**Background**
An integrator equips offshore vessels for survey, drilling support and light repair work on the seabed. It needs a tethered work class ROV (an underwater robot flown from the ship) that it can fit out for each customer's vessel and task. The ship supplies power and carries the pilot's console.

**Goals**
- Hold at least 2.4 kN of thrust ahead and sideways, and 2.2 kN up and down.
- One working arm lifts 68 kg at full reach, at least 1.3 m from its first axis. A second, simpler arm holds the vehicle to a structure and also lifts 68 kg.
- Turn 19 mm T-bar handles to ISO 13628-8 with 180 N m.
- Let the pilot look round ahead and see astern.
- Float upright with both arms fitted, with a little lift in hand and within 5° of level.
- Accept a task skid underneath.

**Constraints**
- Sea water, to 3,000 m.
- Supply from the ship: 3,000 V, 400 Hz, up to 50 kW in all.
- Existing tether: 21 mm, armoured, with power cores and single-mode fibre.
- Stowed, at most 2.4 m long, 1.5 m wide and 1.4 m high, without the lifting gear.
- At most 1,600 kg in air, ready to dive.
- Lifting gear for 30 kN, with the line up to 15° off the vertical.
- Faults are repaired on deck between dives, so units that fail must come out one at a time.
- Twelve vehicles a year.
- A premium product: reliability at depth comes before first cost, but money should not go into tooling that this volume can't repay.

Processes and suppliers are open.

# The design

**Thirty megapascals, and what should resist it**

At 3,000 m the sea presses with 1,025 × 9.81 × 3,000 = 30 MPa. That decides more than any other load. A dry transformer housing with a flat 380 × 360 floor, clamped at its edges, would need about 90 mm of aluminium to stay at 160 MPa. So I fill the transformer tank, power box, termination box, valve packs and thrusters with oil, and keep it 0.2 to 0.5 bar above the sea with spring-loaded compensators. Their walls then carry less than 1 bar.

The fibre multiplexer, 24 V supply and other signal electronics stay dry, in a round pod of 230 outside and 180 bore. At its 182 mm seal seats the hoop stress is 2 × 30.2 × 115² / (115² − 91²) = 162 MPa, against a yield of 240 for 6061-T6.

Each compensator gives π/4 × 122² × 64 mm = 0.75 litres. Two serve the high-voltage housings and pump motor, one the valve packs and one the thrusters. The circuits don't meet, so water in one stays there.

**A frame that doesn't cost buoyancy**

The side plates are 30 mm polypropylene, about 1.34 m² each. One weighs 36 kg and floats with 5 kg of lift. A 10 mm aluminium plate of that outline weighs the same in air but 22 kg in water. The pair would then need some 90 litres more foam. Deck and shelves are 25 mm polypropylene; the beams under the deck and the two bulkheads at the roof well are aluminium.

Buoyancy is 915 litres of syntactic foam at 425 kg/m³, which lifts 0.915 × (1,025 − 425) = 549 kg. Plain foam is lighter but crushes at this depth. Most of the foam lies above the shelves at 770 mm, with transformer and pump on the deck, so the vehicle rights itself.

Plastic creeps, so it must not carry the lift. Two 20 mm aluminium plates stand in the well, screwed to two cross beams and bolted to both well bulkheads. A link and rod between them form a universal joint. With the line 15° to one side, I take 24 kN on one plate: 24,000 / (24 × 20) = 50 MPa under its bolt, and, without the bulkheads' help, 21 kN on the nearer of its two M12 screws, or 249 MPa. The plate yields at 240 MPa and an A4-70 screw at 450; the parts list must still name that class.

**Thrust in every direction**

Two thrusters ahead and two across would give 2 kN each way at 1 kN apiece, which is short. Four at 45° give 4 × 1 × 0.707 = 2.83 kN both ways. Sideways, that also turns the vehicle, because the stern pair's thrust passes the lifting point at 0.883 m and the bow pair's at 0.633 m. With the stern pair eased to hold the heading, 1.414 × (1 + 0.633 / 0.883) = 2.43 kN is left. Two verticals canted 30° and one upright at the stern give 2.73 kN.

All seven units are alike: a 250 mm propeller, driven directly at 1,500 rpm and 24 N m, or 3.8 kW. The motor is rated for just that, with 40 N m at peak. A 3204 double-row bearing takes the thrust. The ideal ducted thrust at this power is (4 × 1,025 × 0.046 × 3,770²)^⅓ = 1.4 kN, so 1 kN leaves little for losses and is the first thing to measure. At 850 N the vehicle still makes 2.40 kN ahead, but only 2.06 kN sideways on a steady heading. A saddle holds each thruster's axis 160 mm from its plate. The 160 N m of moment goes through a foot with four M10 screws.

Seven motors give 27 kW at their shafts; with their losses and 1 kW for the pod, that takes a 35 kW transformer. The 15 kW pump motor has its own tether cores, which fills the 50 kW.

**Arms that hold 68 kg**

The electric worm rotators that suit the cameras give 40 N m; a shoulder needs thirty times that. So the arms are hydraulic at 210 bar. A 50 mm cylinder pushes 41.2 kN on a 58 mm crank. Check valves hold the load.

With the load held 60 mm beyond the finger pivots, it lies 1.34 m from the shoulder and 1.45 m from the swing axis. Taking the links' weight in air:

- Shoulder: about 1,200 N m needed at full reach, 2,370 given. At the low end of travel, about 870 against 1,100.
- Elbow: about 640 needed, at least 830 given.
- Wrist pitch: about 250 needed, at least 275 given. This is the tightest joint.
- Forearm roll: about 220 needed with the wrist bent 60°, 340 given.
- Swing: 830 at the ends of travel; a level vehicle puts no weight on it.
- Wrist roll: 205 for the T-bar. The fingers' square notch holds 255.
- Second arm: the load is 0.64 m from its shoulder, so about 430 N m plus its own weight, against 1,100.
- Camera pan and tilt, and the sonar's tilt: under 10 needed, 40 given.

A stalled cylinder bends its base pin with 20.6 kN × 23.75 mm = 490 N m, or 627 MPa in a 19.96 mm pin. Stainless 316 would stay bent. So the pins are 420 stainless at 38 HRC, with a yield near 1,000 MPa; only the wrist's crank pin, at about 150 MPa, stays in 316. I estimate 722 MPa in the swing pin if swing and shoulder both stall, a margin of 1.4 still to be tested. Fatigue from repeated stalls in sea water must also be worked out for the hardened pins.

The upper arm is milled as one channel, because its solid back must carry the swing's torque. The arms stow upright under the brow; stretched ahead, the working arm would reach far past the 2.4 m limit.

The pump gives 35 L/min, which passes the 25 mm bore of the suction hose's tails at 1.2 m/s. Its motor, the valves, cylinders, rotators, cameras, lamps and connectors are bought.

**Making twelve a year**

Plastic plates are routed, with barrel nuts in blind bores at their edges. Beams are sawn and drilled; housings and arm links are milled or turned. Only the propeller is cast, by investment casting in 316: 84 a year with twisted blades repay a wax tool. The 168 guards a year are printed in PA12, since spokes and screw lugs in one piece would otherwise need a mould. Ducts are turned from polypropylene, and flanged sleeves at the struts stop the screws from crushing them. Most aluminium groups insulated by plastic have a zinc anode; the compensator caps, the reservoir's head, the working arm's hand and the foam beam are among those that don't, and need inspecting. That isn't enough: before release each must get an anode, or a bond to a group that has one.

**Cables, assembly, repair**

The tether's armour is potted in a cone on the lifting gear. Its tail makes a loop in the well, so that the gear can swing, and ends in the windowed termination box. Connectors have five different shells, so a 3 kV plug can't enter a signal socket. Arm hoses run as one loom with a free loop at each joint but the wrist's roll, which has a rotary union. The jaw encoder's lead needs a slip ring there, which isn't in the model yet.

Units are tested on the bench. Beams, lift plates, centre and bay foam, tank, pump, boxes and arms go on the deck first. The two roofs, with thrusters and pod already hung, are lowered onto the lift plates. Side plates follow, then cables, upper foam and termination, and oil once the tether is in its gland. For repair, a level thruster comes away after two saddle screws and its lines. A valve manifold slides forward out of its cover on its hoses, and the pod's electronics come out on one chassis.

**Check against the brief**

- Thrust: 2.83 kN ahead and, on a steady heading, 2.43 kN sideways calculated; to be tested. Sideways has only about 1% in hand, so it is missed if a thruster gives less than 0.99 kN. The bow pair's new layout must therefore take its thrust past the lifting point at 0.62 m or more, and at more than 0.633 m to widen that margin. Up and down missed: the full 2.73 kN tips the vehicle, because one of the three units stands far aft; held level, it makes only 1.73 + 1.73 × 0.05 / 0.87 = 1.83 kN of the 2.2 kN, because the canted pair gives only 1.73 kN and stands too near the lifting point to balance much of the stern unit's thrust. With the stern unit 0.87 m behind that point, the pair must stand at least (2.2 − 1.73) × 0.87 / 1.73 = 0.24 m ahead of it, not 0.05. The fore bulkhead is in the way there and the bow thrusters' ducts reach into the wash, so both must be laid out anew with the pair, at a cost in foam. The model that follows has neither this change nor the ways out for repair yet, and can't be released before both are drawn.
- Arm load and reach: the reach is met, 1.45 m against 1.3. Both arms lift 68 kg by calculation, but the working arm's wrist has only about a tenth in hand, and friction comes out of that; to be tested. So the wrist isn't shown to lift it: the supplier must state the cylinder's friction, and a larger bore be drawn if that eats up the margin. Nor is the second arm's hold on a structure shown: each jaw closes with 7.8 kN at its notch, but the buyer must say what current it has to stand.
- T-bar: met, 205 N m against 180.
- View: met; the pilot's camera pans ±170° and a fixed camera looks astern.
- Size: met. The frame and its fender measure 2.10 × 1.30 × 1.25 m; the stowed arm's hoses bring the length to about 2.17 m. The limits are 2.4 × 1.5 × 1.4 m.
- Mass: met at an estimated 1,398 kg, against 1,600, with oil, arms and trim weights, though that overruns my first budget of 1,210 kg. To be weighed.
- Floating: estimated 26 kg of lift and within 2° of level, with four lead weights on the port bow; to be tested. Foam delivered at 450 kg/m³ would leave only 3 kg. The 26 kg are the lift of just 43 litres of foam, so lift and trim must be worked out again once the canted pair's new place and the ways out for repair are drawn. Foam lost to them can go back on top, where the height limit leaves 0.15 m.
- Task skid: met, on M12 holes in four beams, but a skid must bring its own foam, since only 26 kg of lift is in hand. The buyer must still be asked whether that suits.
- Depth: to be tested. The pod's tube holds by calculation, but its flat caps and the screw holes in its ends have yet to be calculated; the boards in the valve packs lie in oil at full pressure.
- Supply and tether: voltage and the tether's diameter met. Two three-phase circuits and an earth need seven cores, which the buyer must confirm; with only three for power, pump and transformer would have to share them, and the pump would need its contactor and overload relay on board, which the model doesn't have. Power is held down by the console, and to be tested: thrusters, pod and pump at full load together leave nothing of the 50 kW for the losses in pump motor and tether, so while the pump runs the console caps the thrusters' power to keep the ship's supply within 50 kW. The four level thrusters can still push fully: they take 34 × 4/7 = 19 kW, which with 1 kW for the pod and 15 kW for the pump leaves 15 kW for those losses. All seven at once can't.
- Lifting: the lift plates hold by calculation; link, rod and bolts need their own sums before release, and the whole gear is to be proof-loaded.
- Repair by units: missed for the three vertical thrusters and the tank, which come out only after pieces around them. Each of the four needs a clear way out of the frame, to be laid out together with the canted pair's new place; it may cost more foam.
- Volume: met without costly tooling. Cost: not costed.

One more open point: 420 stainless pits in sea-water crevices. Keeper and set screws bond most of those pins to the aluminium links, which guard them, and that bond is checked with a meter at assembly. The remaining pins need such a bond too, or a steel that doesn't pit.

design.py (build123d, millimetres) builds the pieces and their assembly, and ends with product, the parts list, where each made piece names the folder of its shop programs. Its other words: bodies: what moves as one, the first standing still; joins: how the copies of a body hold; joints: a tree, each at 0 in the pose drawn; stops: copies that meet at the end of a range; loops: pins that close a linkage; cables: drawn only; order: each copy with the way it comes from, and how far; show: about six seconds of the product at work; yearly: how many are made in a year; spec: the ratings, loads, sizes and flows of such a product; drives: what moves each axis; tools: tool points with their payload; balances: it walks, flies, swims or balances. Part 1 of 6:

FILE: design.py
"""Work class ROV: x to starboard, y forward from the stern, z up from the skids."""
import math
from collections import defaultdict
from functools import cache

from build123d import *


# Frame of polypropylene plate on aluminium beams and bulkheads
PLATE, SIDE_T = 25, 30
INSIDE = 610  # centre line to the inner face of a side plate
HEIGHT = 1250
BOW = 2070
STERN_TOP, SLOPE_END = 1197, 315  # the roof falls toward the stern
PILLAR, TOE, TOE_TOP = 1620, 1735, 110
BROW_ROOT, BROW_TIP = 900, 960  # underside of the overhang
WINDOWS = [(138, 830), (970, 1492)]
WINDOW_LOW, WINDOW_HIGH, WINDOW_R = 132, 765, 85
VENT = (366, 706, 815, 1088)  # rebate for the vent panel: y0, y1, z0, z1
VENT_T, VENT_LAND = 6, 20
EDGE_R = 4
DECK, SHELF, BROW = 50, 770, 1205  # undersides
FLOOR, ROOF = DECK + PLATE, SHELF + PLATE
DECK_OPENING = (232, 72, 312, 84)  # half width, y0, y1, corner
STERN_BULKHEAD, WELL_AFT, WELL_FORE = 337, 912, 1253  # aft faces
BULKHEAD_TOP = 1090
SHELF_NOSE = [(INSIDE, 1610), (545, 1715), (200, 1830)]
BROW_AFT = 1950
CROSS_LOW, CROSS_TOP, CROSS_EYE, CROSS_EYE_D = 738, 820, 702, 160
CROSS_SLIT = (260, 5)  # across the eye; as wide as the router needs
BEAM, CROSS_BEAM_W = 40, 80
STERN_BEAM, CROSS_BEAMS, BOW_BEAM = 45, (595, 1030, 1190, 1434), 1692
BEAM_BOLTS = (-486, -314, 314, 486)
BEAM_END, END_SLEEVE_D = 20, 18  # a wide beam has two screws at each end, in sleeves through the side plate
SKID_BOLT = 560  # tapped holes for a task skid
SLEEVE_D = 24  # metal through the deck, where bolts carry the lift or an arm
SILL_BOLTS = (-440, -264, -88, 88, 264, 440)
STRAP_BOLT = 350
CROSS_BOLTS = (-521, -STRAP_BOLT, -178, 178, STRAP_BOLT, 521)
DECK_BOLTS = (121, 363, 796, 1110, 1565)
AFT_SHELF_BOLTS, FORE_SHELF_BOLTS = (118, 354, 591, 825), (1334, 1475, 1580)
BULKHEAD_BOLTS = (841, 948, 1054)
BULKHEAD_FEET = (-420, -140, 140, 420)
BROW_BOLTS = (1975, 2025)
FENDER_BOLTS = range(-560, 561, 160)
FENDER = (1300, 60, 30)  # length, height, depth
CORNER_PLATE = (18, 117, 120, 8)  # y0, y1, height, thickness
CORNER_SCREWS = ((83, 157), (42, 110))
SMALL_RECESS_D, SMALL_RECESS = 19, 8  # counterbore of a flanged M8 screw in plastic
DECK_RECESS_D, DECK_RECESS = 28, 8
# Screws that stop the mounting holes for tooling in each middle pillar
PILLAR_SCREWS = {-1: [(y, z) for y in (865, 935) for z in (460, 540, 620)], 1: [(y, z) for y in (855, 900, 945) for z in (480, 600)]}
RECESS_D, RECESS = 24, 7  # counterbore of a frame bolt
BARREL_D, BARREL_LENGTH, BARREL_IN = 16, 20, 30  # barrel nut, and its distance from the edge
BARREL_BORE, BARREL_DEPTH = BARREL_D - 0.1, (PLATE + BARREL_LENGTH) / 2  # the floor sets the nut level with its bolt, and the plastic grips it

ANODE, ANODE_DEPTH = (62, 34, 22), 11
BEAM_ANODE, BROW_ANODE, BULKHEAD_ANODE, LIFT_ANODE = 360, (400, 2010), (540, 1000), (1200, 1130)
SADDLE_ANODE, MANIFOLD_ANODE = 112, -40
BASE_ANODE, TURRET_ANODE, FORK_ANODE = (0, -345), 70, 130

# Lifting gear for 30 kN, up to 15 degrees off the vertical; its plates, link, bolts and rod lie in the roof well
LIFT_T, LIFT_GAP, LIFT_TOP = 20, 54, 1230
LIFT_X = (LIFT_GAP + LIFT_T) / 2
LIFT_PIN = (1050, 1190)
LIFT_BOLTS = (830, 945, 1060)
LINK_LENGTH, LINK_FLOOR = 90, 50  # from the link's lower bolt to its upper one, and to the floor of its fork
ROD_D, ROD_LENGTH = 52, 230
ROD_LEAN, AFT_LEAN = 40, 30  # the link's swing, forward and aft; at each end its tail seats on a bolt through both plates, clear of the foam
LINK_TAIL, LINK_SEAT = (24, 115), (32, 95)  # half width and length; middle of a seat. The vehicle's full thrust on the tether puts 21 kN on a stop
LIFT_GRIP, LIFT_BOLT_D, LIFT_HOLE = LIFT_GAP + 2 * LIFT_T, 24, 24.5
LIFT_THREAD, LIFT_NUT_H, SPLIT_PIN_AT = 30, 18, 21  # from the bolt's shoulder
TERMINATION_LEAN = 50
SHACKLE_HOLE = 22  # loose on its pin, as in all lifting tackle
BASE_D, BASE_Z, BASE_T = 180, 42, 36
PILLAR_R, PILLAR_D, PILLAR_LENGTH = 62, 42, 162
SOCKET_D, SOCKET_FLATS, SOCKET_T, SOCKET_LENGTH = 170, 166, 60, 130
BAIL_TURN, BAIL_LENGTH = 60, 310  # one forged bow for the bail and its shackle
TRUNNION, TRUNNION_SEAT = 60, 26  # length of a trunnion screw's shoulder, and how deep it sits
LUG_SCREW = 18

# Buoyancy: 915 litres of syntactic foam, the grade for 3000 m (30 MPa in service, 45 MPa to crush), 425 kg/m3
FOAM_HALF, FOAM_TOP, FOAM_R = INSIDE - 2, 1246, 12
STERN_FOAM = (158, 3, 330)  # inner face, y0, y1
AFT_FOAM = (339, WELL_AFT + PLATE - 1)
FORE_FOAM = (WELL_FORE + 1, BROW_AFT - 4)
FOAM_BEAM, FOAM_BEAM_Y, FOAM_BEAM_BOLT = 50, 1560, 570  # takes the fore block's lift to the sides
BAY_FOAM, BAY_FOAM_AT = (280, 504, 600), (190, 1124)  # a block on the deck each side of the lift plates
BAY_SLOPE, BAY_TIE, BAY_TIE_LENGTH = (115, 185), (-60, 180), 560  # the slope clears the wash of the vertical thruster above
CENTRE_FOAM_TOP, CENTRE_TIE = 1060, 219  # a slab between the lift plates, up to the link's tail
TRIM_WEIGHT, TRIM_AT, TRIM_WEIGHTS, TRIM_BOLT = (96, 160, 30), (-555, 1563), 4, 50  # level the vehicle against the pump and the heavier arm
FOAM_TIERS = (870, 950)
FOAM_NOTCH = (230, 1845)  # room for the sonar: half width, y
FOAM_POCKETS = {-1: 110, 1: 20}  # depth of the pocket behind each upper window
BEACON_AT = (-550, 452)
STERN_TIES = ((240, 165), (520, 165))  # tie bolts through each block
AFT_TIES = ((260, 440), (260, 860))
FORE_TIES = ((260, 1340), (160, FOAM_BEAM_Y))
TIE_SEAT, TIE_LENGTH, TIE_RECESS = 1160, 410, 44
STRAP_X, STRAP_W, STRAP_T, STRAP_R = 375, 100, 4, 15
STRAP_LOW, STRAP_HOOK, STRAP_SCREW = 741, 1030, 1060

# Thruster: z along the shaft from the middle of the duct, the mounting pad toward +x
PROP_D, HUB_D, HUB_Z = 250, 60, (-36, 8)
PROP_PITCH, BLADES, BLADE_Z = 250, 3, -14  # 1000 N at 1500 rpm and 24 N m
BLADE_ROWS = ((22, 9.5, 12), (60, 30, 7), (95, 48, 5), (127, 62, 4))  # radius, half width, thickness
BLADE_EDGE = 2.4  # thick enough to fill in the casting
DUCT_D, DUCT_WAIST, DUCT_BORE, DUCT_HALF = 298, 282, 254, 60
MOTOR_D, NOSE_D, NOSE_Z, MOTOR_END, BAND_D = 125, 96, 30, 226, 131
STATOR_D, STATOR_BORE, STATOR_Z, ROTOR_BORE = 112, 77, (82, 202), 32
BEARING_Z, BEARING_W, TAIL_BEARING_Z = 40, 20.6, 216
WAVE_WASHER = (33, 40.2, 2, 0.35)  # bore, outside, fitted height and thickness; it is 3 high when free, and loads the tail bearing with 100 N
SEAL_Z, SEAL_D, SEAL_W, DRIVE_PIN_Z = (14, 25), (35, 37), 7, 3  # outer and inner seal
SEAL_PORT_Z, SEAL_PORT_SEAT, SEAL_PORT_ANGLES = 23, 43, (90, 270)  # fill and vent of the oil between the seals
SEAL_TRACK_D, SHAFT_RING_Z = 25, 31  # the sleeve that the seals run on, and the O-ring under it
END_PLATE_TOP, FAIRING_FLAT, FAIRING_TIP = 236, 252, 285
FAIRING_SCREW_R, PLUG_R, SEAL_SCREW_R = 44, 42, 35
BLEED_ANGLE, OIL_ANGLE, LEAD_ANGLE = 0, 90, 180  # ports of the end plate, which is turned so that the bleed valve lies highest
STRUT_Z, STRUT_D, STRUT_SEAT, STRUT_END = 40, 18, 47, 126.7
LIMITER_D, LIMITER_FLANGE, LIMITER_SEAT, LIMITER_RECESS = 13, (20, 3), 139, 20.5  # clamps the duct on a strut's end and cannot crush it
STRUT_ANGLES, GUARD_ANGLES = (45, 135, 225, 315), (0, 120, 240)
GUARD_SCREW_Z, GUARD_SPOKES, GUARD_RINGS = 43, 12, (70, 105)
COLLAR_T, SADDLE_T, COLLAR_Z, COLLAR_REACH, COLLAR_BOLT = 20, 40, 98, 160, 22
COLLAR_WALL, SPLIT, EAR_T, EAR_BOLT = 12, 2, 16, 11  # saddle and cap stand SPLIT apart; their screws lie EAR_BOLT outside the ring
FOOT, FOOT_T = (50, -28, 125), 12  # half width, and its ends from the saddle
FOOT_BOLTS = [(y, z) for y in (-35, 35) for z in (40, 110)]
PYLON_BOLTS = [(y, z) for y in (-COLLAR_BOLT, COLLAR_BOLT) for z in (-SADDLE_T / 4, SADDLE_T / 4)]
SADDLE_REACH = COLLAR_REACH - FOOT_T
THRUST_Z = SHELF - COLLAR_REACH
STERN_THRUSTER, BOW_THRUSTER = (478, 279), (455, 1490)
CANTED_THRUSTER, CANT = (300, 870), 30  # x, z; down in the roof well
TRIM_THRUSTER_Z = 850

# Connectors: thread, hexagon and shell. Each duty has a shell of its own, so that no plug fits a socket of another duty
CONNECTORS = {"High-voltage connector": (20, 27, 30), "Feed connector": (16, 22, 26), "Thruster connector": (16, 20, 23),
              "Signal connector": (16, 20, 20), "Fibre connector": (16, 20, 18)}

# Transformer tank, power box, termination box, pod
TANK_Y, TANK, TANK_FLOOR = 545, (440, 420, 147), 35
RIB_X, RIB_Y, RIB_W, RIB_DEPTH = (-133, -44, 44, 133), (-126, -42, 42, 126), 14, 15  # milled, with round corners
TANK_FEET = [(x, y) for x in (-150, 150) for y in (-145, 145)]
CORE_FEET = [(x, y) for x in (-165, 165) for y in (-80, 80)]
TANK_PLUGS = [(y, z) for y in (66, 102, 159) for z in (54, 99)]
TANK_FITTINGS = ("Hose adaptor", "Feed connector", "Hose adaptor", "Hose adaptor", "Feed connector", "High-voltage connector")  # the first feed is a capped spare
CORE, COIL, COIL_PITCH = (304, 112, 144), (100, 220), 102
FUSE_SCREW, FEED_FUSE_AT = 48, (-120, -145)
CAPACITOR_Y, CAPACITOR_FEET = 142, 130
LID_T, LID_BOSS, LID_BOSS_Y = 14, (384, 310, 55), 20
ANODES = [(-150, -162), (150, -162)]
GASKET_T, GASKET_GAP, NARROW_GAP = 2, 1.7, 1.55  # free, and squeezed if wide or narrow
POWER_AT, POWER_BOX, POWER_COVER_T = (-50, 565), (296, 198, 125), 20
POWER_FEET = [(x, z) for x in (-100, 100) for z in (30, 94)]
POWER_PLUGS = [(y, z) for y in (-30, 35) for z in (45, 90)]
DRIVE_PITCH, DRIVE_EAR, POWER_FLOOR, FEED_THROUGH = 34, 62, 15, 62
JUNCTION_AT, JUNCTION, JUNCTION_FLOOR = (-468, 865), (196, 482, 80), 14
PANE_T, BEZEL_T, JUNCTION_WINDOW = 10, 8, (142, 376, 30)  # width, height, offset up
BOX_FEET = 55
POD_AT, POD_D, POD_BORE, POD_LENGTH = (-270, 710, 535), 230, 180, 620
POD_CAP_T, POD_SPIGOT, POD_SCREW_R, POD_PLUG_R = 40, 22, 103, 66
POD_HANGERS, HANGER_BOLT, HANGER_WALL = (-180, 270), 45, 20
DEPTH_PORT = (0, 33)
POD_FITTINGS = (*["Signal connector"] * 5, "Feed connector", "Fibre connector", "Signal connector")
CHASSIS, CHASSIS_R, CHASSIS_SCREWS = (150, 520, 5), 8, (28, -30)
MONITOR, MONITOR_Y, MONITOR_SCREW = (120, 66, 40), 450, 53  # the insulation monitor hangs under the chassis
GUIDE_T, GUIDE_Y, GUIDE_SCREW = 14, 510, 55
BOARD, BOARD_HOLES, STANDOFF = (200, 90, 1.6), (95, 40), 10
CHANNELS, CHANNEL_ROW = (-76, -58, -40, -22, 22, 40, 58), 38  # the board's output plugs: along it, and to each side
SUPPLY_PLUG, SENSOR_PLUG, SERIAL_PLUG = (-18, 110), (19, 91), (19, -91)  # across and along the board; the supply plug lies flat and its wires leave lengthwise

# Earth studs, each in its housing's own frame, and cable clips under the shelves and in the well
EARTHS = {"junction floor": (60, 15, JUNCTION_FLOOR), "junction wall": (JUNCTION[0] / 2, 30, 36), "tank": (-88, TANK[1] / 2 - RIB_DEPTH, 76),
          "lid": (-150, 120, LID_BOSS[2]), "power box": (-125, -70, 0), "pod": (0, -20, POD_CAP_T), "pod inside": (-28, 22, -POD_SPIGOT), "pump": (24, 140, 90)}
EARTH_DEPTH, CLIP_DEPTH, CLIP_EYE = 11, 18, 35
BOW_LEAD_X, AFT_LOOM_Y, WELL_LEAD_X, TETHER_X = 140, 530, 90, -110
FORE_CLIPS = [(x, y) for x in (-BOW_LEAD_X, BOW_LEAD_X) for y in (1320, 1490)]
AFT_CLIPS = [(x, AFT_LOOM_Y) for x in (-420, 100)]
SERVICE_LOOP = (100, 1040)  # in the tether's tail: radius and lowest point
WELL_CLIPS, TETHER_CLIPS = [(x, 860) for x in (-WELL_LEAD_X, WELL_LEAD_X)], [(TETHER_X, 1000)]

# A probe for water lies at the lowest point of each housing, in the housing's own frame
PROBES = {"tank": (TANK[0] / 2 - RIB_DEPTH, 84, TANK_FLOOR + 9), "junction": (-JUNCTION[0] / 2, -196, 30), "pod": (0, -80, -POD_SPIGOT), "valves": (0, -219)}
PROBE_H = 14

# Hydraulics
PUMP_AT, PUMP_MOTOR_D, PUMP_MOTOR_H, PUMP_FEET = (450, 320), 270, 130, 70
RESERVOIR_AT, RESERVOIR_D, RESERVOIR_H, RESERVOIR_HEAD = (397, 104), 144, 235, 130
RESERVOIR_FEET = ((-61, 0), (61, 0))
RESERVOIR_SLOTS, RESERVOIR_SLOT = range(15, 360, 60), (8, 84)
RESERVOIR_PORTS = (105, 68, 33)  # the pump's case drain, relief valve, return
SUCTION_Z, SUCTION_BORE, SUCTION_HOSE = 360, 25, (32, 44, 66)  # 35 L/min at 1.2 m/s, straight from the head to the pump
SUCTION_SEAT, PUMP_INLET, TAIL_HEX = 68.8, 64, 10  # each port's face from its housing's axis
CANS = [(-443, 648), (480, 690), (515, 1300), (-515, 1300)]  # two for the high-voltage housings, one for the valve packs, one for the thrusters
CAN_D, CAN_H, CAN_FEET = 170, 190, 30
OIL_BORE, OIL_DEPTH, OIL_SCREW_R, SPRING_SEAT = 128, 138, 78, 156
PISTON_TOP, PISTON_H, CONVOLUTION = -59, 67, -73  # from the rim when full; the piston then has 64 to go, or 0.75 litres
PISTON_RECESS, RESERVOIR_BORE = (120, 6), 100  # diameter and depth of the piston's stop in each cap and head; the head's bore above it
SPRING, SPRING_COILS = (6.5, 84, 89, 190), 6  # wire, outside, fitted and free length: 0.48 bar full, 0.18 empty
FILTER_AT, FILTER_H, FILTER_PORT = (555, 515), 220, 20
PIPE_D, PIPE_WALL, PIPE_R = 10, 1.5, 30
PUMP_HALF, PUMP_PORTS, PUMP_OUTLET = 55, (50, 100, 220), (0, 50, 190)  # case drain, pilot out, pilot in
PILOT_BEND, DRAIN_BEND = 236, 590  # x of the upright runs
FITTING_SEAT = 10  # from a port's face to the end of its pipe
VALVE_AT, MANIFOLD, VALVE_COVER_H, VALVE_CROWN = (470, 1002), (170, 485, 45), 85, 8
COVER_SILL, COVER_FEET = 28.5, 40  # the cover's lower wall, and its two bolts from the rim
VALVES, VALVE_PITCH, PORT_X, STACK_H = 7, 50, 30, 42
COUPLING_AT, COUPLING_BACK, COUPLING_Z = (-325, 445), 45, 48
FILL_X, COVER_BLEED_Z, JUNCTION_BLEED_Y = 40, 40, 185  # fill nipples and bleed valves
LEVEL_PORT = (30, 30)  # level sensor in each cap and in the reservoir's head
PORT_SEAL, MAIN_SEAL, SEAL_RECESS = (6.5, 8), (12, 14), 1.5  # under the valve stack: passage, and bore of its 2 mm O-ring

# Cameras and lamps
ROTATOR_BACK = [(x, y) for x in (-16, 16) for y in (-36, 36)]
ROTATOR_FRONT = [(x, y) for x in (-12, 12) for y in (-22, 22)]
FLANGE_T = 15
DOWEL_D, DOWEL_OUT, BACK_DOWELS, FRONT_DOWELS = 8, 9, [(0, -20), (0, 20)], [(-28, 0), (28, 0)]  # they carry a hydraulic rotator's torque
DOWEL_HOLE = DOWEL_D + 0.1  # room for the scatter of two holes' distance
CAMERA_ROTATOR, FOREARM_ROTATOR, WRIST_ROTATOR = (96, 90, False), (110, 155, True), (100, 110, True)  # diameter, length of the case, dowels
PAN_Y, YOKE_DROP, YOKE_BACK, YOKE_CLIP, CAMERA_DOWN = 1760, 78, 48, 22, 30
TILT_Y, TILT_POST = 2005, 75
CARRIER_T, CARRIER_ARM, CAMERA_SCREW, YOKE_T = 10, 70, 20, 12
DECK_CAMERAS = ((-105, 1560), (105, 1560))
LAMP_BOSS, BRACKET_T, BRACKET_R, BRACKET_BOLT = 42, 6, 12, 35
LONG_DROP, SHORT_DROP = 118, 60
STERN_LAMP, BOW_LAMP, STERN_CAMERA = (543, 58), (520, 1685), (-235, 62)

# Arms: x across, y forward, z up from the swing axis on the deck
ARM_AT = (400, 1780)
CHEEK, GAP, BLOCK, SLOT = 12, 70, 66.6, 32
FORK_GAP, FORK_BLOCK, FORK_SLOT = 58, 54.6, 22  # the fork is as wide outside as the upper arm, and takes the same pins
FORK_BACK, FORK_WEB = 42, 12
JAW_GAP = 50
PIN, SMALL_PIN, PLAY = 20, 16, 0.04
CROSS_PIN, CROSS_PIN_GRIP = 12, 0.02  # through the fingers' heels, and pressed into the jaw cylinder's rod
KEEPER, SMALL_KEEPER, PIN_HEAD = 17, 15, 4  # from a pin to the screw through its head; the head's thickness
RAM = dict(bore=50, rod=25, tube=60, eye=44, wide=69, narrow=30, pin=PIN, base=280, crank=58, piston=30, end=32, pin_length=65, groove=24.5)
SMALL_RAM = dict(bore=32, rod=16, tube=40, eye=36, wide=57, narrow=20, pin=PIN, base=200, crank=46, piston=20, end=22, pin_length=53, groove=19)
GROOVE_W, GROOVE_DEPTH = 5.4, 1.5  # in a crank pin, for its set screw; "groove" is its distance from the middle
GROOVE_ROOT = 0.8  # radius in the groove's corners, on the hardened pins
CRANK_MIN, SWEEP = 22, 120  # angle at a pivot between cylinder base and crank pin, retracted; and its travel
BASE_PLATE, BASE_HALF, BASE_WALL, BASE_AFT, BASE_FORE = 20, 102, 32, -370, -50  # floor and cover of the base, and its two walls
ARM_BOLTS = [(x, y - ARM_AT[1]) for x in (BASE_WALL / 2 - BASE_HALF, BASE_HALF - BASE_WALL / 2) for y in (BOW_BEAM + BEAM_END, CROSS_BEAMS[3])]
BASE_DOWEL_D, BASE_DOWELS = 16, [(x, y) for x, _ in ARM_BOLTS[::2] for y in (-100, -314)]
SWING_PIN = dict(pin=25, pin_length=GAP + 2 * BASE_PLATE, groove=24.5)  # fast in the turret; it turns in floor and cover
SWING_BUSH_D, SWING_Z = 28, BASE_PLATE + GAP / 2
LOOM_EYE, LOOM_BORE = 40, 44  # a loom clip: height and bore of its eye
BASE_CLIP, BOOM_CLIP_Y, BOOM_CLIPS, ELBOW_CLIP, FORK_CLIP = (76, -207), -38, (220, 400), 12, 9
SHOULDER = (115, 95)
UPPER_ARM, BOOM, BOOM_HEAD = 620, 345, 40
ARM_BACK, ARM_BACK_END = (-68, -33), 55  # the upper arm's solid back, which carries the swing's torque, and its distance from each pivot
HOSE_WINDOW, HOSE_PORT = (-10, 26, 26), 80  # in its cheeks: y0, y1, half length; and from a cylinder's base to its ports
TRUSS, TRUSS_RIB, TRUSS_DEPTH = (-42, 30, 78, 46), 8, 3  # pockets in its cheeks: y0, y1, first apex, pitch
SPACER_Y, BOOM_SPACER = -49, 150
BOOM_SCREWS = [(y, -z) for y in (-11, 11) for z in (11, 31)]  # from the head's face
BOOM_DOWEL_D, BOOM_DOWELS = 12, [(y, -21) for y in (-30, 30)]  # they carry the head's moment, 9 kN each at a stall
ELBOW_OFFSET, ELBOW_FACE = 125, -15
TURRET_ROOT, ELBOW_ROOT = 25, 22  # radius where a crank leaves its block
ELBOW_WEB = (20, 54, -22)  # it ties the block's cheeks and arches over the rod's eye: y0, y1, underside
FOREARM, WRIST_FACE, WRIST_STOW = 245, 55, 60
JAW_RAM, JAW_PIVOT, FINGER_T = 55, (42, 52), 8
FINGER_STAY, FINGER_LENGTH = (20, 72), 150
FINGER_X = (-24.8, 8.4)  # the two fingers of a jaw, along their pin
JAW_TRAVEL = (-7, 15)
T_BAR, T_BAR_SEAT = 19, 34  # ISO 13628-8 handle, and its notch from the fingers' pivot: there each jaw closes with 7.8 kN, and the pair holds 255 N m

X, Y, Z = Vector(1, 0, 0), Vector(0, 1, 0), Vector(0, 0, 1)
ON_BASE = (Align.CENTER, Align.CENTER, Align.MIN)
CUT = Mode.SUBTRACT
SIDES = (-1, 1)


# ---------------------------------------------------------------- features


def polar(r, degrees, z=0):
    return Vector(r * math.cos(math.radians(degrees)), r * math.sin(math.radians(degrees)), z)


def frame(origin, z=Z, x=None):
    return Location(Plane(Vector(origin), x_dir=x, z_dir=z))


def top(z):
    return Plane.XY.offset(z)


def side(x):
    """Sketches in y and z."""
    return Plane.YZ.offset(x)


def front(y):
    """Sketches in x and z; its normal points aft."""
    return Plane.XZ.offset(-y)


def sketch(plane, corners):
    """A closed outline through corners (u, v) or (u, v, radius)."""
    with BuildSketch() as flat:
        with BuildLine():
            Polyline([c[:2] for c in corners], close=True)
        make_face()
        for c in corners:
            if len(c) > 2 and c[2]:
                fillet(flat.vertices().sort_by_distance((c[0], c[1], 0))[0], c[2])
    return plane * flat.face()


def oblong(u0, u1, v0, v1, r=0):
    return [(u0, v0, r), (u1, v0, r), (u1, v1, r), (u0, v1, r)]


def centred(w, h, r=0):
    return oblong(-w / 2, w / 2, -h / 2, h / 2, r)


def both_sides(half):
    """The right half of an outline, completed by its mirror image."""
    return [*half, *[(-c[0], *c[1:]) for c in reversed(half) if c[0]]]


def pad(plane, corners, depth, mode=Mode.ADD):
    extrude(sketch(plane, corners), depth, dir=plane.z_dir, mode=mode)


def pocket(plane, corners, depth):
    pad(plane, corners, depth, CUT)


def turned(corners, mode=Mode.ADD):
    """Revolves an outline of (radius, z) about z."""
    revolve(sketch(Plane.XZ, corners), Axis.Z, mode=mode)


def bosses(points, way, d, length, mode=Mode.ADD):
    with Locations(*[frame(p, way) for p in points]):
        Cylinder(d / 2, length, align=ON_BASE, mode=mode)


def holes(points, way, d, depth):
    bosses(points, way, d, depth, CUT)


def hexagon(z, across, height, mode=Mode.ADD):
    pad(top(z), [tuple(polar(across / math.sqrt(3), 60 * k))[:2] for k in range(6)], height, mode)


def bolt_holes(points, way, thick=PLATE):
    """Counterbored holes for M10 frame bolts through a plate."""
    holes(points, way, 11, thick)
    holes(points, way, RECESS_D, RECESS)


def edge_holes(points, way, normal):
    """Holes for frame bolts in a plate's edge, crossed by the blind bores of their barrel nuts, which open toward normal."""
    holes(points, way, 11, BARREL_IN + 18)
    holes([Vector(p) + way * BARREL_IN + normal * PLATE / 2 for p in points], -normal, BARREL_BORE, BARREL_DEPTH)


def pin_holes(points, way, keeper, depth):
    """Reamed holes for pivot pins, each with the tapped hole for its keeper screw."""
    holes(points, way, PIN + 0.1, depth)
    holes([Vector(p) + keeper * KEEPER for p in points], way, 5, depth)


def anode_holes(points, way):
    holes(points, way, 6, ANODE_DEPTH)


def port_holes(fittings, points, way, depth):
    """Tapped for these connectors or hose adaptors."""
    for fitting, point in zip(fittings, points):
        holes([point], way, CONNECTORS[fitting][0] if fitting in CONNECTORS else 14, depth)


def dowel_holes(points, way):
    holes(points, way, DOWEL_HOLE, DOWEL_OUT + 2)


def dowels(points, way):
    bosses(points, way, DOWEL_D, DOWEL_OUT)


def set_screw_hole(ram, crank, axis, way, wall):
    """Tapped along way, from the block's face to the groove of the crank pin."""
    holes([crank + axis * ram["groove"] - way * wall], way, 5, wall)


def on(z, points):
    return [Vector(x, y, z) for x, y in points]


def grid(x, y):
    return [(i * x, j * y) for i in SIDES for j in SIDES]


def mirrored(points):
    return [(s * x, y) for x, y in points for s in SIDES]


def ram_length(ram, angle):
    return math.sqrt(ram["base"] ** 2 + ram["crank"] ** 2 - 2 * ram["base"] * ram["crank"] * math.cos(math.radians(angle)))


# ---------------------------------------------------------------- layout shared by mating pieces

SHELF_MID, DECK_MID, BEAM_MID = SHELF + PLATE / 2, DECK + PLATE / 2, DECK - BEAM / 2
BULKHEADS = (STERN_BULKHEAD, WELL_AFT, WELL_FORE)
ROOF_SLOPE = math.atan2(HEIGHT - STERN_TOP, SLOPE_END)
STERN_FOAM_TOP = STERN_TOP - 3
VENT_SCREWS = [(y, z) for y in (VENT[0] + 14, VENT[1] - 14) for z in (VENT[2] + 14, VENT[3] - 14)]
BARREL_BOLTS = [
    *[(y, DECK_MID) for y in DECK_BOLTS],
    *[(y, SHELF_MID) for y in AFT_SHELF_BOLTS + FORE_SHELF_BOLTS],
    *[(STERN_BULKHEAD + PLATE / 2, z) for z in BULKHEAD_BOLTS],
]
TAPPED_BOLTS = [(STERN_BEAM, BEAM_MID), *[(y + PLATE / 2, z) for y in BULKHEADS[1:] for z in BULKHEAD_BOLTS]]
SLEEVED_BOLTS = [(y + s * BEAM_END, BEAM_MID) for y in (*CROSS_BEAMS, BOW_BEAM) for s in SIDES]
DECK_SCREWS = [(x, y) for x in BEAM_BOLTS for y in (STERN_BEAM, *CROSS_BEAMS[:3])]
BROW_ENDS = [(y, BROW + PLATE / 2) for y in BROW_BOLTS]

STERN_THRUSTERS = [frame((s * STERN_THRUSTER[0], STERN_THRUSTER[1], THRUST_Z), (-s, -1, 0), Z) for s in SIDES]
BOW_THRUSTERS = [frame((s * BOW_THRUSTER[0], BOW_THRUSTER[1], THRUST_Z), (-s, 1, 0), Z) for s in SIDES]
CANTED_THRUSTERS = [frame((s * CANTED_THRUSTER[0], WELL_AFT + PLATE + COLLAR_REACH, CANTED_THRUSTER[1]), Z.rotate(Axis.Y, -s * CANT), -Y) for s in SIDES]
TRIM_THRUSTER = frame((0, STERN_BULKHEAD - COLLAR_REACH, TRIM_THRUSTER_Z), Z, Y)
END_PORTS = {"Bleed valve": BLEED_ANGLE, "Hose adaptor": OIL_ANGLE, "Thruster connector": LEAD_ANGLE}
END_TURNS = {"port vertical": -90, "starboard vertical": 90, "stern vertical": 180}  # of the end plate; on a level thruster it is not turned


def foot_holes(origin, thrusters):
    """In the plate that carries these thrusters: holes for the bolts of each foot, and room for the heads of its pylon's screws."""
    for place in thrusters:
        far_face = Pos(-Vector(origin)) * place * Pos(COLLAR_REACH + PLATE, 0, COLLAR_Z)
        way = far_face.position - (far_face * Pos(X)).position
        bolt_holes([(far_face * Pos(0, y, z)).position for y, z in FOOT_BOLTS], way)
        holes([(far_face * Pos(0, y, z)).position for y, z in PYLON_BOLTS], way, 17, PLATE)


HANGER_BOLTS = [(x, POD_AT[1] + s * HANGER_BOLT) for x in POD_HANGERS for s in SIDES]
BRACKET_REACH = LAMP_BOSS + BRACKET_T + BRACKET_BOLT  # from a lamp's axis inboard to its bracket's bolt
AFT_BRACKETS = [*mirrored([(STERN_LAMP[0] - BRACKET_REACH, STERN_LAMP[1])]), (STERN_CAMERA[0] - BRACKET_REACH, STERN_CAMERA[1])]
FORE_BRACKETS = mirrored([(BOW_LAMP[0] - BRACKET_REACH, BOW_LAMP[1])])
PAN_SCREWS = [(x, PAN_Y + y) for x, y in ROTATOR_BACK]
TILT_SCREWS = [(x, TILT_Y + y) for x, y in ROTATOR_FRONT]
DECK_MOUNTS = {
    "tank": [(x, TANK_Y + y) for x, y in TANK_FEET],
    "junction": [(JUNCTION_AT[0] + s * BOX_FEET, JUNCTION_AT[1] - JUNCTION[2] / 2) for s in SIDES],
    "valves": mirrored([(VALVE_AT[0] + s * BOX_FEET, VALVE_AT[1] - MANIFOLD[2] - GASKET_GAP - COVER_FEET) for s in SIDES]),
    "cans": [(x + s * CAN_FEET, y) for x, y in CANS for s in SIDES],
    "pump": [(PUMP_AT[0] + x, PUMP_AT[1] + y) for x, y in grid(PUMP_FEET, PUMP_FEET)],
    "reservoir": [(RESERVOIR_AT[0] + x, RESERVOIR_AT[1] + y) for x, y in RESERVOIR_FEET],
    "filter": [(FILTER_AT[0], FILTER_AT[1] + s * FILTER_PORT) for s in SIDES],
    "cameras": [(x + s * COLLAR_BOLT, y + t * SADDLE_T / 4) for x, y in DECK_CAMERAS for s, t in ((-1, 1), (1, -1))],
}
LIFT_FEET = mirrored([(LIFT_X, y) for y in CROSS_BEAMS[1:3]])
SLEEVES = LIFT_FEET + mirrored([(ARM_AT[0] + x, ARM_AT[1] + y) for x, y in ARM_BOLTS])
CENTRE_TIES = [(0, BAY_FOAM_AT[1] + s * CENTRE_TIE) for s in SIDES]
BAY_TIES = mirrored([(BAY_FOAM_AT[0] + BAY_TIE[0], BAY_FOAM_AT[1] + s * BAY_TIE[1]) for s in SIDES]) + CENTRE_TIES
TRIM_BOLTS = [(TRIM_AT[0], TRIM_AT[1] + s * TRIM_BOLT) for s in SIDES]
BAY_TIE_SEAT = TIE_SEAT - ROOF + BAY_TIE_LENGTH - TIE_LENGTH
LINK_STOPS = [Vector(0, *LIFT_PIN) + Vector(0, s * LINK_SEAT[0], -LINK_SEAT[1]).rotate(Axis.X, lean) for s, lean in zip(SIDES, (-ROD_LEAN, AFT_LEAN))]
TANK_SCREWS = [(x, s * (TANK[1] / 2 - 12)) for x in RIB_X for s in SIDES] + [(s * (TANK[0] / 2 - 12), y) for y in RIB_Y for s in SIDES]
TANK_M5 = mirrored([(CAPACITOR_FEET, CAPACITOR_Y)]) + [(FEED_FUSE_AT[0] + s * FUSE_SCREW, FEED_FUSE_AT[1]) for s in SIDES]
POWER_SCREWS = grid(POWER_BOX[0] / 2 - 16, POWER_BOX[1] / 2 - 16)
POWER_BOLTS = [(POWER_AT[0] + x, POWER_AT[1] - TANK_Y - z) for x, z in POWER_FEET]
DRIVES = [(k - 3) * DRIVE_PITCH for k in range(7)]
JUNCTION_SCREWS = [*mirrored([(JUNCTION[0] / 2 - 11, y) for y in (-200, -100, 0, 100, 200)]), *grid(40, JUNCTION[1] / 2 - 12)]
JUNCTION_FITTINGS = {"Terminal rail": (0, 110, 66), "Fibre tray": (0, -35, 52), "High-voltage fuse": (0, -113, FUSE_SCREW), "Pump fuse": (0, -176, FUSE_SCREW)}  # x, y, half spacing of the screws
JUNCTION_PLUGS, JUNCTION_OIL, JUNCTION_GLAND = (-170, -130, -40), 62, 44
JUNCTION_CONNECTORS = ("High-voltage connector", "High-voltage connector", "Fibre connector")  # pump motor, transformer, pod
COVER_SCREWS = mirrored([(MANIFOLD[0] / 2 - 9, y) for y in (-216, -72, 72, 216)])
STATIONS = [(k - (VALVES - 1) / 2) * VALVE_PITCH for k in range(VALVES)]
STACK_SCREWS = mirrored([(54, y) for y in (STATIONS[0] - VALVE_PITCH, *[STATIONS[0] + (k - 0.5) * VALVE_PITCH for k in range(VALVES + 1)])])  # one at each corner of each valve, two by the mains
VALVE_PLUG, OIL_PORT = (0, 214), (45, 214)
WORK_PORTS, MAIN_PORTS = mirrored([(PORT_X, y) for y in STATIONS]), mirrored([(PORT_X, STATIONS[0] - VALVE_PITCH)])  # the mains: return, pressure
GRABBER_FUNCTIONS = 4
SPARE_PORTS = mirrored([(PORT_X, y) for y in STATIONS[GRABBER_FUNCTIONS:]])  # plugged on the port pack
POD_MODULES = {"Fibre multiplexer": (130, 70), "Power supply": (300, 70), "Heading sensor": (450, 45)}  # along the chassis, half spacing of the screws
POD_BOARD = 200
UPPER_ARM_PINS, FORK_PINS = (0, RAM["base"], UPPER_ARM - RAM["base"], UPPER_ARM), (FOREARM, FOREARM - SMALL_RAM["base"])
SWING_CRANK = Vector(0, -RAM["crank"], 0).rotate(Axis.Z, CRANK_MIN + SWEEP / 2)
SHOULDER_CRANK = Vector(0, *SHOULDER) + Vector(0, 0, RAM["crank"]).rotate(Axis.X, -CRANK_MIN - SWEEP)
ELBOW_CRANK = Vector(0, 0, -RAM["crank"]).rotate(Axis.X, CRANK_MIN)
WRIST_CRANK = Vector(0, 0, -SMALL_RAM["crank"]).rotate(Axis.X, CRANK_MIN + SWEEP / 2)
PUMP_Z = FLOOR + PUMP_MOTOR_H
PILOT_PIPE = [(x, PUMP_AT[1], PUMP_Z + z) for x, z in ((PUMP_AT[0] - PUMP_HALF - FITTING_SEAT, PUMP_PORTS[1]), (PILOT_BEND, PUMP_PORTS[1]),
                                                      (PILOT_BEND, PUMP_PORTS[2]), (PUMP_AT[0] - PUMP_HALF - FITTING_SEAT, PUMP_PORTS[2]))]
DRAIN_HIGH, DRAIN_LOW = FLOOR + RESERVOIR_H + RESERVOIR_PORTS[0], PUMP_Z + PUMP_PORTS[0]
DRAIN_PIPE = [(RESERVOIR_AT[0] + RESERVOIR_D / 2 - 1 + FITTING_SEAT, RESERVOIR_AT[1], DRAIN_HIGH), (DRAIN_BEND, RESERVOIR_AT[1], DRAIN_HIGH),
              (DRAIN_BEND, RESERVOIR_AT[1], DRAIN_LOW), (DRAIN_BEND, PUMP_AT[1], DRAIN_LOW), (PUMP_AT[0] + PUMP_HALF + FITTING_SEAT, PUMP_AT[1], DRAIN_LOW)]
SUCTION_ANGLE = math.degrees(math.atan2(PUMP_AT[1] - RESERVOIR_AT[1], PUMP_AT[0] - RESERVOIR_AT[0]))
SUCTION_WAY = polar(1, SUCTION_ANGLE)
SUCTION_PORT, INLET_PORT = polar(SUCTION_SEAT, SUCTION_ANGLE, SUCTION_Z - FLOOR - RESERVOIR_H), polar(-PUMP_INLET, SUCTION_ANGLE, SUCTION_Z - PUMP_Z)
SUCTION_ENDS = Vector(*RESERVOIR_AT, FLOOR + RESERVOIR_H) + SUCTION_PORT, Vector(*PUMP_AT, PUMP_Z) + INLET_PORT
RETURN_PORT = (RESERVOIR_D / 2 - 2, 0, RESERVOIR_PORTS[2])
OIL_SCREWS = [tuple(polar(OIL_SCREW_R, 30 + 60 * k))[:2] for k in range(6)]
POD_SCREWS = [tuple(polar(POD_SCREW_R, 60 * k))[:2] for k in range(6)]
POD_PLUGS = [tuple(polar(POD_PLUG_R, 22.5 + 45 * k))[:2] for k in range(8)]
BOARD_SCREWS = [(s * BOARD_HOLES[1], k * BOARD_HOLES[0]) for s in SIDES for k in (-1, 0, 1)]  # with the board's length along y
PUMP_SCREWS, PUMP_PLUG, MOTOR_OIL = grid(44, 63), (0, 140, 60), (35, 118, 80)
TANK_RIM = centred(*TANK[:2], 10), centred(TANK[0] - 60, TANK[1] - 60, 22)
POWER_RIM = centred(*POWER_BOX[:2], 12), centred(POWER_BOX[0] - 36, POWER_BOX[1] - 48, 20)
NECK_RIM = centred(236, 100, 12), centred(164, 60, 20)  # between tank lid and power box
JUNCTION_RIM = centred(*JUNCTION[:2], 10), centred(JUNCTION[0] - 44, JUNCTION[1] - 64, 20)
VALVE_RIM = centred(*MANIFOLD[:2], 10), centred(MANIFOLD[0] - 36, MANIFOLD[1] - 32, 16)


# ---------------------------------------------------------------- frame


def side_plate(s):
    """The plate for side s, about its inner face."""
    outer = s * SIDE_T
    start = min(0, outer)
    y0, y1, z0, z1 = VENT
    with BuildPart() as plate:
        pad(side(start), [(0, 0, 15), (TOE, 0, 15), (TOE, TOE_TOP, 15), (PILLAR, TOE_TOP, 50), (PILLAR, BROW_ROOT, 30), (BOW, BROW_TIP, 30),
                          (BOW, HEIGHT, 15), (SLOPE_END, HEIGHT, 100), (0, STERN_TOP, 20)], SIDE_T)
        for aft, fore in WINDOWS:
            pocket(side(start), oblong(aft, fore, WINDOW_LOW, WINDOW_HIGH, WINDOW_R), SIDE_T)
        fillet(plate.faces().sort_by(Axis.X)[-1 if s > 0 else 0].edges(), EDGE_R)
        pocket(side(start), oblong(y0 + VENT_LAND, y1 - VENT_LAND, z0 + 12, z1 - 12, 50), SIDE_T)
        pocket(side(outer), oblong(y0, y1, z0, z1, 15), -s * VENT_T)
        holes([(outer, y, z) for y, z in VENT_SCREWS], -s * X, 6, SIDE_T)
        bolt_holes([(outer, y, z) for y, z in BARREL_BOLTS + TAPPED_BOLTS + SLEEVED_BOLTS + BROW_ENDS], -s * X, SIDE_T)
        holes([(outer, y, z) for y, z in SLEEVED_BOLTS], -s * X, END_SLEEVE_D + 0.2, SIDE_T)
        holes([(outer, y, z) for y, z in CORNER_SCREWS], -s * X, 9, SIDE_T)
        holes([(outer, y, z) for y, z in CORNER_SCREWS], -s * X, SMALL_RECESS_D, SMALL_RECESS)
        holes([(outer, y, z) for y, z in PILLAR_SCREWS[s]], -s * X, 8, SIDE_T)
    return plate.part


def make_port_plate():
    return side_plate(-1)


def make_starboard_plate():
    return side_plate(1)


def make_vent_panel():
    y0, y1, z0, z1 = VENT
    with BuildPart() as panel:
        pad(side(0), oblong(y0 + 1, y1 - 1, z0 + 1, z1 - 1, 14), VENT_T)
        with BuildSketch(side(0)):
            with Locations(((y0 + y1) / 2, (z0 + z1) / 2)), GridLocations(105, 39, 3, 5):
                SlotOverall(64, 8)
        extrude(amount=VENT_T, mode=CUT)
        holes([(0, y, z) for y, z in VENT_SCREWS], X, 6.6, VENT_T)
    return panel.part


def side_edges(ys):
    for s in SIDES:
        edge_holes([(s * INSIDE, y, PLATE / 2) for y in ys], -s * X, Z)


def make_deck():
    half, y0, y1, corner = DECK_OPENING
    with BuildPart() as deck:
        pad(top(0), oblong(-INSIDE, INSIDE, 0, TOE), PLATE)
        pocket(top(0), both_sides([(half, y0, 30), (half, y1 - corner, 30), (half - corner, y1, 30)]), PLATE)  # wash of the stern vertical
        holes(on(0, DECK_SCREWS + BAY_TIES + TRIM_BOLTS), Z, 13.5, PLATE)
        holes(on(0, SLEEVES), Z, SLEEVE_D + 0.5, PLATE)
        holes(on(PLATE, DECK_SCREWS), -Z, DECK_RECESS_D, DECK_RECESS)
        bolt_holes(on(0, sum(DECK_MOUNTS.values(), [])), Z)
        holes(on(0, [COUPLING_AT, *CANS]), Z, 11, PLATE)  # under each compensator the sea gets in
        side_edges(DECK_BOLTS)
    return deck.part


def beam(width, end_screws, bolt_y=0):
    """Along x; its anode goes on the face toward -y."""
    Box(2 * INSIDE, width, BEAM)
    for s in SIDES:
        holes([(s * INSIDE, y, 0) for y in end_screws], -s * X, 10, 30)
    holes([(x, bolt_y, -BEAM / 2) for x in BEAM_BOLTS], Z, 12, BEAM)
    anode_holes([(BEAM_ANODE, -width / 2, 0)], Y)


def make_end_beam():
    with BuildPart() as bar:
        beam(BEAM, [0])
        holes([(x, BEAM / 2, -4) for x in SILL_BOLTS], -Y, 10, BEAM)
    return bar.part


def make_bow_beam():
    """Carries the front bolts of both arms."""
    with BuildPart() as bar:
        beam(CROSS_BEAM_W, [-BEAM_END, BEAM_END], BEAM_END)
        holes([(x, CROSS_BEAM_W / 2, -4) for x in SILL_BOLTS], -Y, 10, 30)
    return bar.part


def make_cross_beam():
    with BuildPart() as bar:
        beam(CROSS_BEAM_W, [-BEAM_END, BEAM_END])
        holes([(s * SKID_BOLT, 0, -BEAM / 2) for s in SIDES], Z, 12, BEAM)
        holes([(s * LIFT_X, 0, -BEAM / 2) for s in SIDES], Z, 13.5, BEAM)
        holes([(s * LIFT_X, 0, -BEAM / 2) for s in SIDES], Z, 20, 10)
    return bar.part


def make_sill():
    with BuildPart() as sill:
        pad(front(PLATE), centred(2 * INSIDE - 2, BEAM + 4, 6), PLATE)
        fillet(sill.faces().sort_by(Axis.Y)[0].edges(), EDGE_R)
        bolt_holes([(x, 0, 0) for x in SILL_BOLTS], Y)
    return sill.part


def make_aft_shelf():
    with BuildPart() as shelf:
        pad(top(0), both_sides([(DUCT_D / 2 + 6, STERN_BULKHEAD - 6, 120), (DUCT_D / 2 + 6, PLATE), (INSIDE, PLATE), (INSIDE, WELL_AFT + PLATE)]), PLATE)
        foot_holes((0, 0, SHELF), STERN_THRUSTERS)
        bolt_holes(on(PLATE, HANGER_BOLTS + AFT_BRACKETS), -Z)
        holes(on(0, AFT_CLIPS), Z, 6, CLIP_DEPTH)
        bolt_holes(on(0, [(x, y + PLATE / 2) for x in BULKHEAD_FEET for y in BULKHEADS[:2]]), Z)
        bolt_holes(on(0, [BEACON_AT]), Z)
        holes(on(0, mirrored(STERN_TIES + AFT_TIES)), Z, 13.5, PLATE)
        side_edges(AFT_SHELF_BOLTS)
        edge_holes([(x, PLATE, PLATE / 2) for x in CROSS_BOLTS], Y, Z)
    return shelf.part

def make_fore_shelf():
    with BuildPart() as shelf:
        pad(top(0), both_sides([(INSIDE, WELL_FORE), SHELF_NOSE[0], *[(x, y, 60) for x, y in SHELF_NOSE[1:]]]), PLATE)
        foot_holes((0, 0, SHELF), BOW_THRUSTERS)
        bolt_holes(on(PLATE, FORE_BRACKETS), -Z)
        bolt_holes(on(0, [(x, WELL_FORE + PLATE / 2) for x in BULKHEAD_FEET] + mirrored([(FOAM_BEAM_BOLT, FOAM_BEAM_Y)])), Z)
        holes(on(0, FORE_CLIPS), Z, 6, CLIP_DEPTH)
        holes(on(0, mirrored(FORE_TIES)), Z, 13.5, PLATE)
        holes(on(0, PAN_SCREWS), Z, 9, PLATE)
        holes(on(PLATE, PAN_SCREWS), -Z, SMALL_RECESS_D, SMALL_RECESS)
        side_edges(FORE_SHELF_BOLTS)
    return shelf.part


def bulkhead(metal):
    """Stands on a shelf, with its aft face at y = 0. One of metal is tapped; one of plastic has barrel nuts."""
    pad(front(PLATE), oblong(-INSIDE, INSIDE, 0, BULKHEAD_TOP - ROOF), PLATE)
    edges = [([(s * INSIDE, PLATE / 2, z - ROOF) for z in BULKHEAD_BOLTS], -s * X) for s in SIDES] + [([(x, PLATE / 2, 0) for x in BULKHEAD_FEET], Z)]
    for points, way in edges:
        holes(points, way, 10, 30) if metal else edge_holes(points, way, Y)


def make_stern_bulkhead():
    with BuildPart() as wall:
        bulkhead(False)
        foot_holes((0, STERN_BULKHEAD, ROOF), [TRIM_THRUSTER])
        hooks = [(s * STRAP_X + t * STRAP_W / 4, PLATE, STRAP_SCREW - ROOF) for s in SIDES for t in SIDES]
        holes(hooks, -Y, 4.5, PLATE)
        holes(hooks, -Y, 9, 9)
    return wall.part


def make_well_bulkhead():
    """With the fore bulkhead, it hangs the roofs and side plates on the lift plates."""
    with BuildPart() as wall:
        bulkhead(True)
        foot_holes((0, WELL_AFT, ROOF), CANTED_THRUSTERS)
        bolt_holes([(s * LIFT_X, 0, z - ROOF) for s in SIDES for z in LIFT_BOLTS], Y)
        holes([(x, PLATE, z - ROOF) for x, z in WELL_CLIPS], -Y, 6, CLIP_DEPTH)
        anode_holes([(BULKHEAD_ANODE[0], PLATE, BULKHEAD_ANODE[1] - ROOF)], -Y)
    return wall.part


def make_fore_bulkhead():
    with BuildPart() as wall:
        bulkhead(True)
        bolt_holes([(s * LIFT_X, PLATE, z - ROOF) for s in SIDES for z in LIFT_BOLTS], -Y)
        holes([(x, 0, z - ROOF) for x, z in TETHER_CLIPS], Y, 6, CLIP_DEPTH)
        anode_holes([(BULKHEAD_ANODE[0], 0, BULKHEAD_ANODE[1] - ROOF)], Y)
    return wall.part


def make_foam_beam():
    with BuildPart() as bar:
        pad(top(0), centred(2 * FOAM_HALF, FOAM_BEAM), FOAM_BEAM)
        holes(on(0, mirrored([(FORE_TIES[1][0], 0)])), Z, 13.5, FOAM_BEAM)
        holes(on(0, mirrored([(FOAM_BEAM_BOLT, 0)])), Z, 10, 30)
    return bar.part


def make_cross_plate():
    with BuildPart() as plate:
        pad(front(PLATE), both_sides([(0, 565, 75), (215, CROSS_LOW, 60), (INSIDE, CROSS_LOW), (INSIDE, CROSS_TOP)]), PLATE)
        holes([(0, 0, CROSS_EYE)], Y, CROSS_EYE_D, PLATE)
        with BuildSketch(front(PLATE)), Locations((0, CROSS_EYE)):
            SlotOverall(*CROSS_SLIT)
        extrude(amount=PLATE, mode=CUT)
        holes([(s * 100, 0, 685) for s in SIDES], Y, 12.5, PLATE)
        bolt_holes([(x, 0, SHELF_MID) for x in CROSS_BOLTS if abs(x) != STRAP_BOLT], Y)
        holes([(s * STRAP_BOLT, 0, SHELF_MID) for s in SIDES], Y, 11, PLATE)
    return plate.part


def make_brow_plate():
    with BuildPart() as plate:
        pad(top(0), oblong(-INSIDE, INSIDE, BROW_AFT, BOW), PLATE)
        holes(on(0, TILT_SCREWS), Z, 9, PLATE)
        anode_holes(on(0, [BROW_ANODE]), Z)
        for s in SIDES:
            holes([(s * INSIDE, y, PLATE / 2) for y in BROW_BOLTS], -s * X, 10, 30)
        holes([(x, BOW, PLATE / 2) for x in FENDER_BOLTS], -Y, 10, 30)
    return plate.part


def make_fender():
    length, height, depth = FENDER
    with BuildPart() as fender:
        pad(side(-length / 2), [(0, -height / 2), (depth, -height / 2, 16), (depth, height / 2, 16), (0, height / 2)], length)
        holes([(x, 0, 0) for x in FENDER_BOLTS], Y, 11, depth)
        holes([(x, depth, 0) for x in FENDER_BOLTS], -Y, RECESS_D, depth - PLATE + RECESS)
    return fender.part


def make_corner_plate():
    y0, y1, height, thick = CORNER_PLATE
    with BuildPart() as plate:
        pad(side(0), oblong(y0, y1, FLOOR, FLOOR + height, 4), thick)
        holes([(0, y, z) for y, z in CORNER_SCREWS], X, 8, thick)
    return plate.part


def make_lift_plate():
    y0, y1 = WELL_AFT + PLATE, WELL_FORE
    with BuildPart() as plate:
        pad(side(-LIFT_T / 2), [(y0, FLOOR), (y1, FLOOR), (y1, LIFT_TOP, 20), (y0, LIFT_TOP, 20)], LIFT_T)
        for low, high in ((FLOOR + 80, 560), (620, 1080)):
            pocket(side(-LIFT_T / 2), oblong(y0 + 60, y1 - 60, low, high, 50), LIFT_T)
        holes([(-LIFT_T / 2, *LIFT_PIN)], X, LIFT_HOLE, LIFT_T)
        holes([(-LIFT_T / 2, *LIFT_ANODE)], X, 6, LIFT_T)
        holes([stop - X * LIFT_T / 2 for stop in LINK_STOPS], X, LIFT_HOLE, LIFT_T)
        holes([(0, y, FLOOR) for y in CROSS_BEAMS[1:3]], Z, 12, 34)
        holes([(0, y0, z) for z in LIFT_BOLTS], Y, 10, 30)
        holes([(0, y1, z) for z in LIFT_BOLTS], -Y, 10, 30)
    return plate.part


# ---------------------------------------------------------------- lifting gear


def make_lift_link():
    """Swings fore and aft between the lift plates; the rod swings sideways in its fork."""
    half, over, (tail_half, tail) = ROD_D / 2, 32, LINK_TAIL
    with BuildPart() as link:
        pad(side(-half), both_sides([(tail_half, -tail, 6), (tail_half, -70, 30), (LIFT_GRIP / 2, -15, 30), (LIFT_GRIP / 2, LINK_LENGTH + over)]), ROD_D)
        holes([(-half, s * LINK_SEAT[0], -LINK_SEAT[1]) for s in SIDES], X, LIFT_BOLT_D, ROD_D)
        pocket(side(-half), oblong(-LIFT_GAP / 2, LIFT_GAP / 2, LINK_FLOOR, 2 * LINK_LENGTH, 11), ROD_D)
        holes([(-half, 0, 0)], X, LIFT_HOLE, ROD_D)
        holes([(0, -LIFT_GRIP / 2, LINK_LENGTH)], Y, LIFT_HOLE, LIFT_GRIP)
    return link.part


def make_lifting_rod():
    r, over = ROD_D / 2, 30
    with BuildPart() as rod:
        turned([(0, -over), (r - 6, -over), (r, 6 - over), (r, ROD_LENGTH + over - 6), (r - 6, ROD_LENGTH + over), (0, ROD_LENGTH + over)])
        holes([(0, -r, z) for z in (0, ROD_LENGTH)], Y, LIFT_HOLE, ROD_D)
    return rod.part


def make_termination_lug():
    with BuildPart() as lug:
        pad(front(LIFT_T / 2), both_sides([(32, -32, 30), (32, BASE_Z)]), LIFT_T)
        holes([(0, -LIFT_T / 2, 0)], Y, LIFT_HOLE, LIFT_T)
        holes([(s * LUG_SCREW, 0, BASE_Z) for s in SIDES], -Z, 10, 26)
    return lug.part


def make_termination_base():
    r = BASE_D / 2
    with BuildPart() as base:
        turned([(24, 0), (r, 0, 3), (r, BASE_T, 3), (24, BASE_T)])
        holes(on(0, grid(LUG_SCREW, LIFT_X)), Z, 11, BASE_T)
        holes([(s * PILLAR_R, 0, 0) for s in SIDES], Z, 13.5, BASE_T)
    return base.part


def make_termination_pillar():
    r = PILLAR_D / 2
    with BuildPart() as pillar:
        turned([(0, 0), (r - 1, 0), (r, 1), (r, PILLAR_LENGTH - 1), (r - 1, PILLAR_LENGTH), (0, PILLAR_LENGTH)])
        holes([(0, 0, 0)], Z, 12, 30)
        holes([(0, 0, PILLAR_LENGTH)], -Z, 12, 30)
    return pillar.part


def make_tether_socket():
    r = SOCKET_D / 2
    with BuildPart() as socket:
        turned([(24, 0), (r, 0, 3), (r, SOCKET_T, 3), (49, SOCKET_T), (38, SOCKET_LENGTH, 6), (16, SOCKET_LENGTH), (16, 90)])  # the armour is potted in the cone
        holes([(s * PILLAR_R, 0, 0) for s in SIDES], Z, 13.5, SOCKET_T)
        for angle in (BAIL_TURN, BAIL_TURN + 180):
            flat = Plane(polar(SOCKET_FLATS / 2, angle, SOCKET_T / 2), x_dir=Z, z_dir=polar(1, angle))
            pocket(flat, centred(2 * SOCKET_T, r), r)
            holes([flat.origin], -flat.z_dir, PIN + 0.1, TRUNNION_SEAT)
            holes([flat.origin], -flat.z_dir, 16, TRUNNION_SEAT + 26)
    return socket.part


def make_bail():
    """Forged bow on two trunnions along y."""
    inner, bar = SOCKET_FLATS / 2 + 3, 30
    middle = inner + bar / 2
    with BuildPart() as bail:
        with BuildLine() as path:
            FilletPolyline((150, -middle), (BAIL_LENGTH - bar / 2, -middle), (BAIL_LENGTH - bar / 2, middle), (150, middle), radius=middle - 6)
        with BuildSketch(side(150)):
            with Locations((-middle, 0)):
                Circle(bar / 2 - 1)
        sweep(path=path.line)
        for s in SIDES:
            pad(front(s * middle + bar / 2), [(-34, -34, 30), (80, -34, 60), (160, -17), (160, 17), (80, 34, 60), (-34, 34, 30)], bar)
            bosses([(0, s * inner, 0)], -s * Y, 34, 2.5)
            holes([(0, s * (inner + bar), 0)], -s * Y, SHACKLE_HOLE, bar + 3)
    return bail.part


# ---------------------------------------------------------------- buoyancy


def tie_holes(points, high):
    holes(on(ROOF, points), Z, 22, high - ROOF)
    holes(on(TIE_SEAT, points), Z, TIE_RECESS, high - TIE_SEAT)


def stern_foam(s):
    inner, y0, y1 = STERN_FOAM
    rise = math.tan(ROOF_SLOPE)
    with BuildPart() as block:
        pad(side(min(s * inner, s * FOAM_HALF)), [(y0, CROSS_TOP), (y1, CROSS_TOP), (y1, STERN_FOAM_TOP + (y1 - y0) * rise), (y0, STERN_FOAM_TOP)], FOAM_HALF - inner)
        fillet(block.edges(), FOAM_R)
        tie_holes([(s * x, y) for x, y in STERN_TIES], HEIGHT)
    return block.part


def make_port_stern_foam():
    return stern_foam(-1)


def make_starboard_stern_foam():
    return stern_foam(1)


def make_foam_bearer():
    """Lifts a stern block level with the cross plate"""
    with BuildPart() as bearer:
        pad(top(0), centred(60, 260, 10), CROSS_TOP - ROOF)
        holes([(0, 0, 0)], Z, 13.5, CROSS_TOP - ROOF)
    return bearer.part


def over_bulkhead(y):
    pocket(top(ROOF), oblong(-INSIDE, INSIDE, y - 1, y + PLATE + 1), BULKHEAD_TOP + 2 - ROOF)
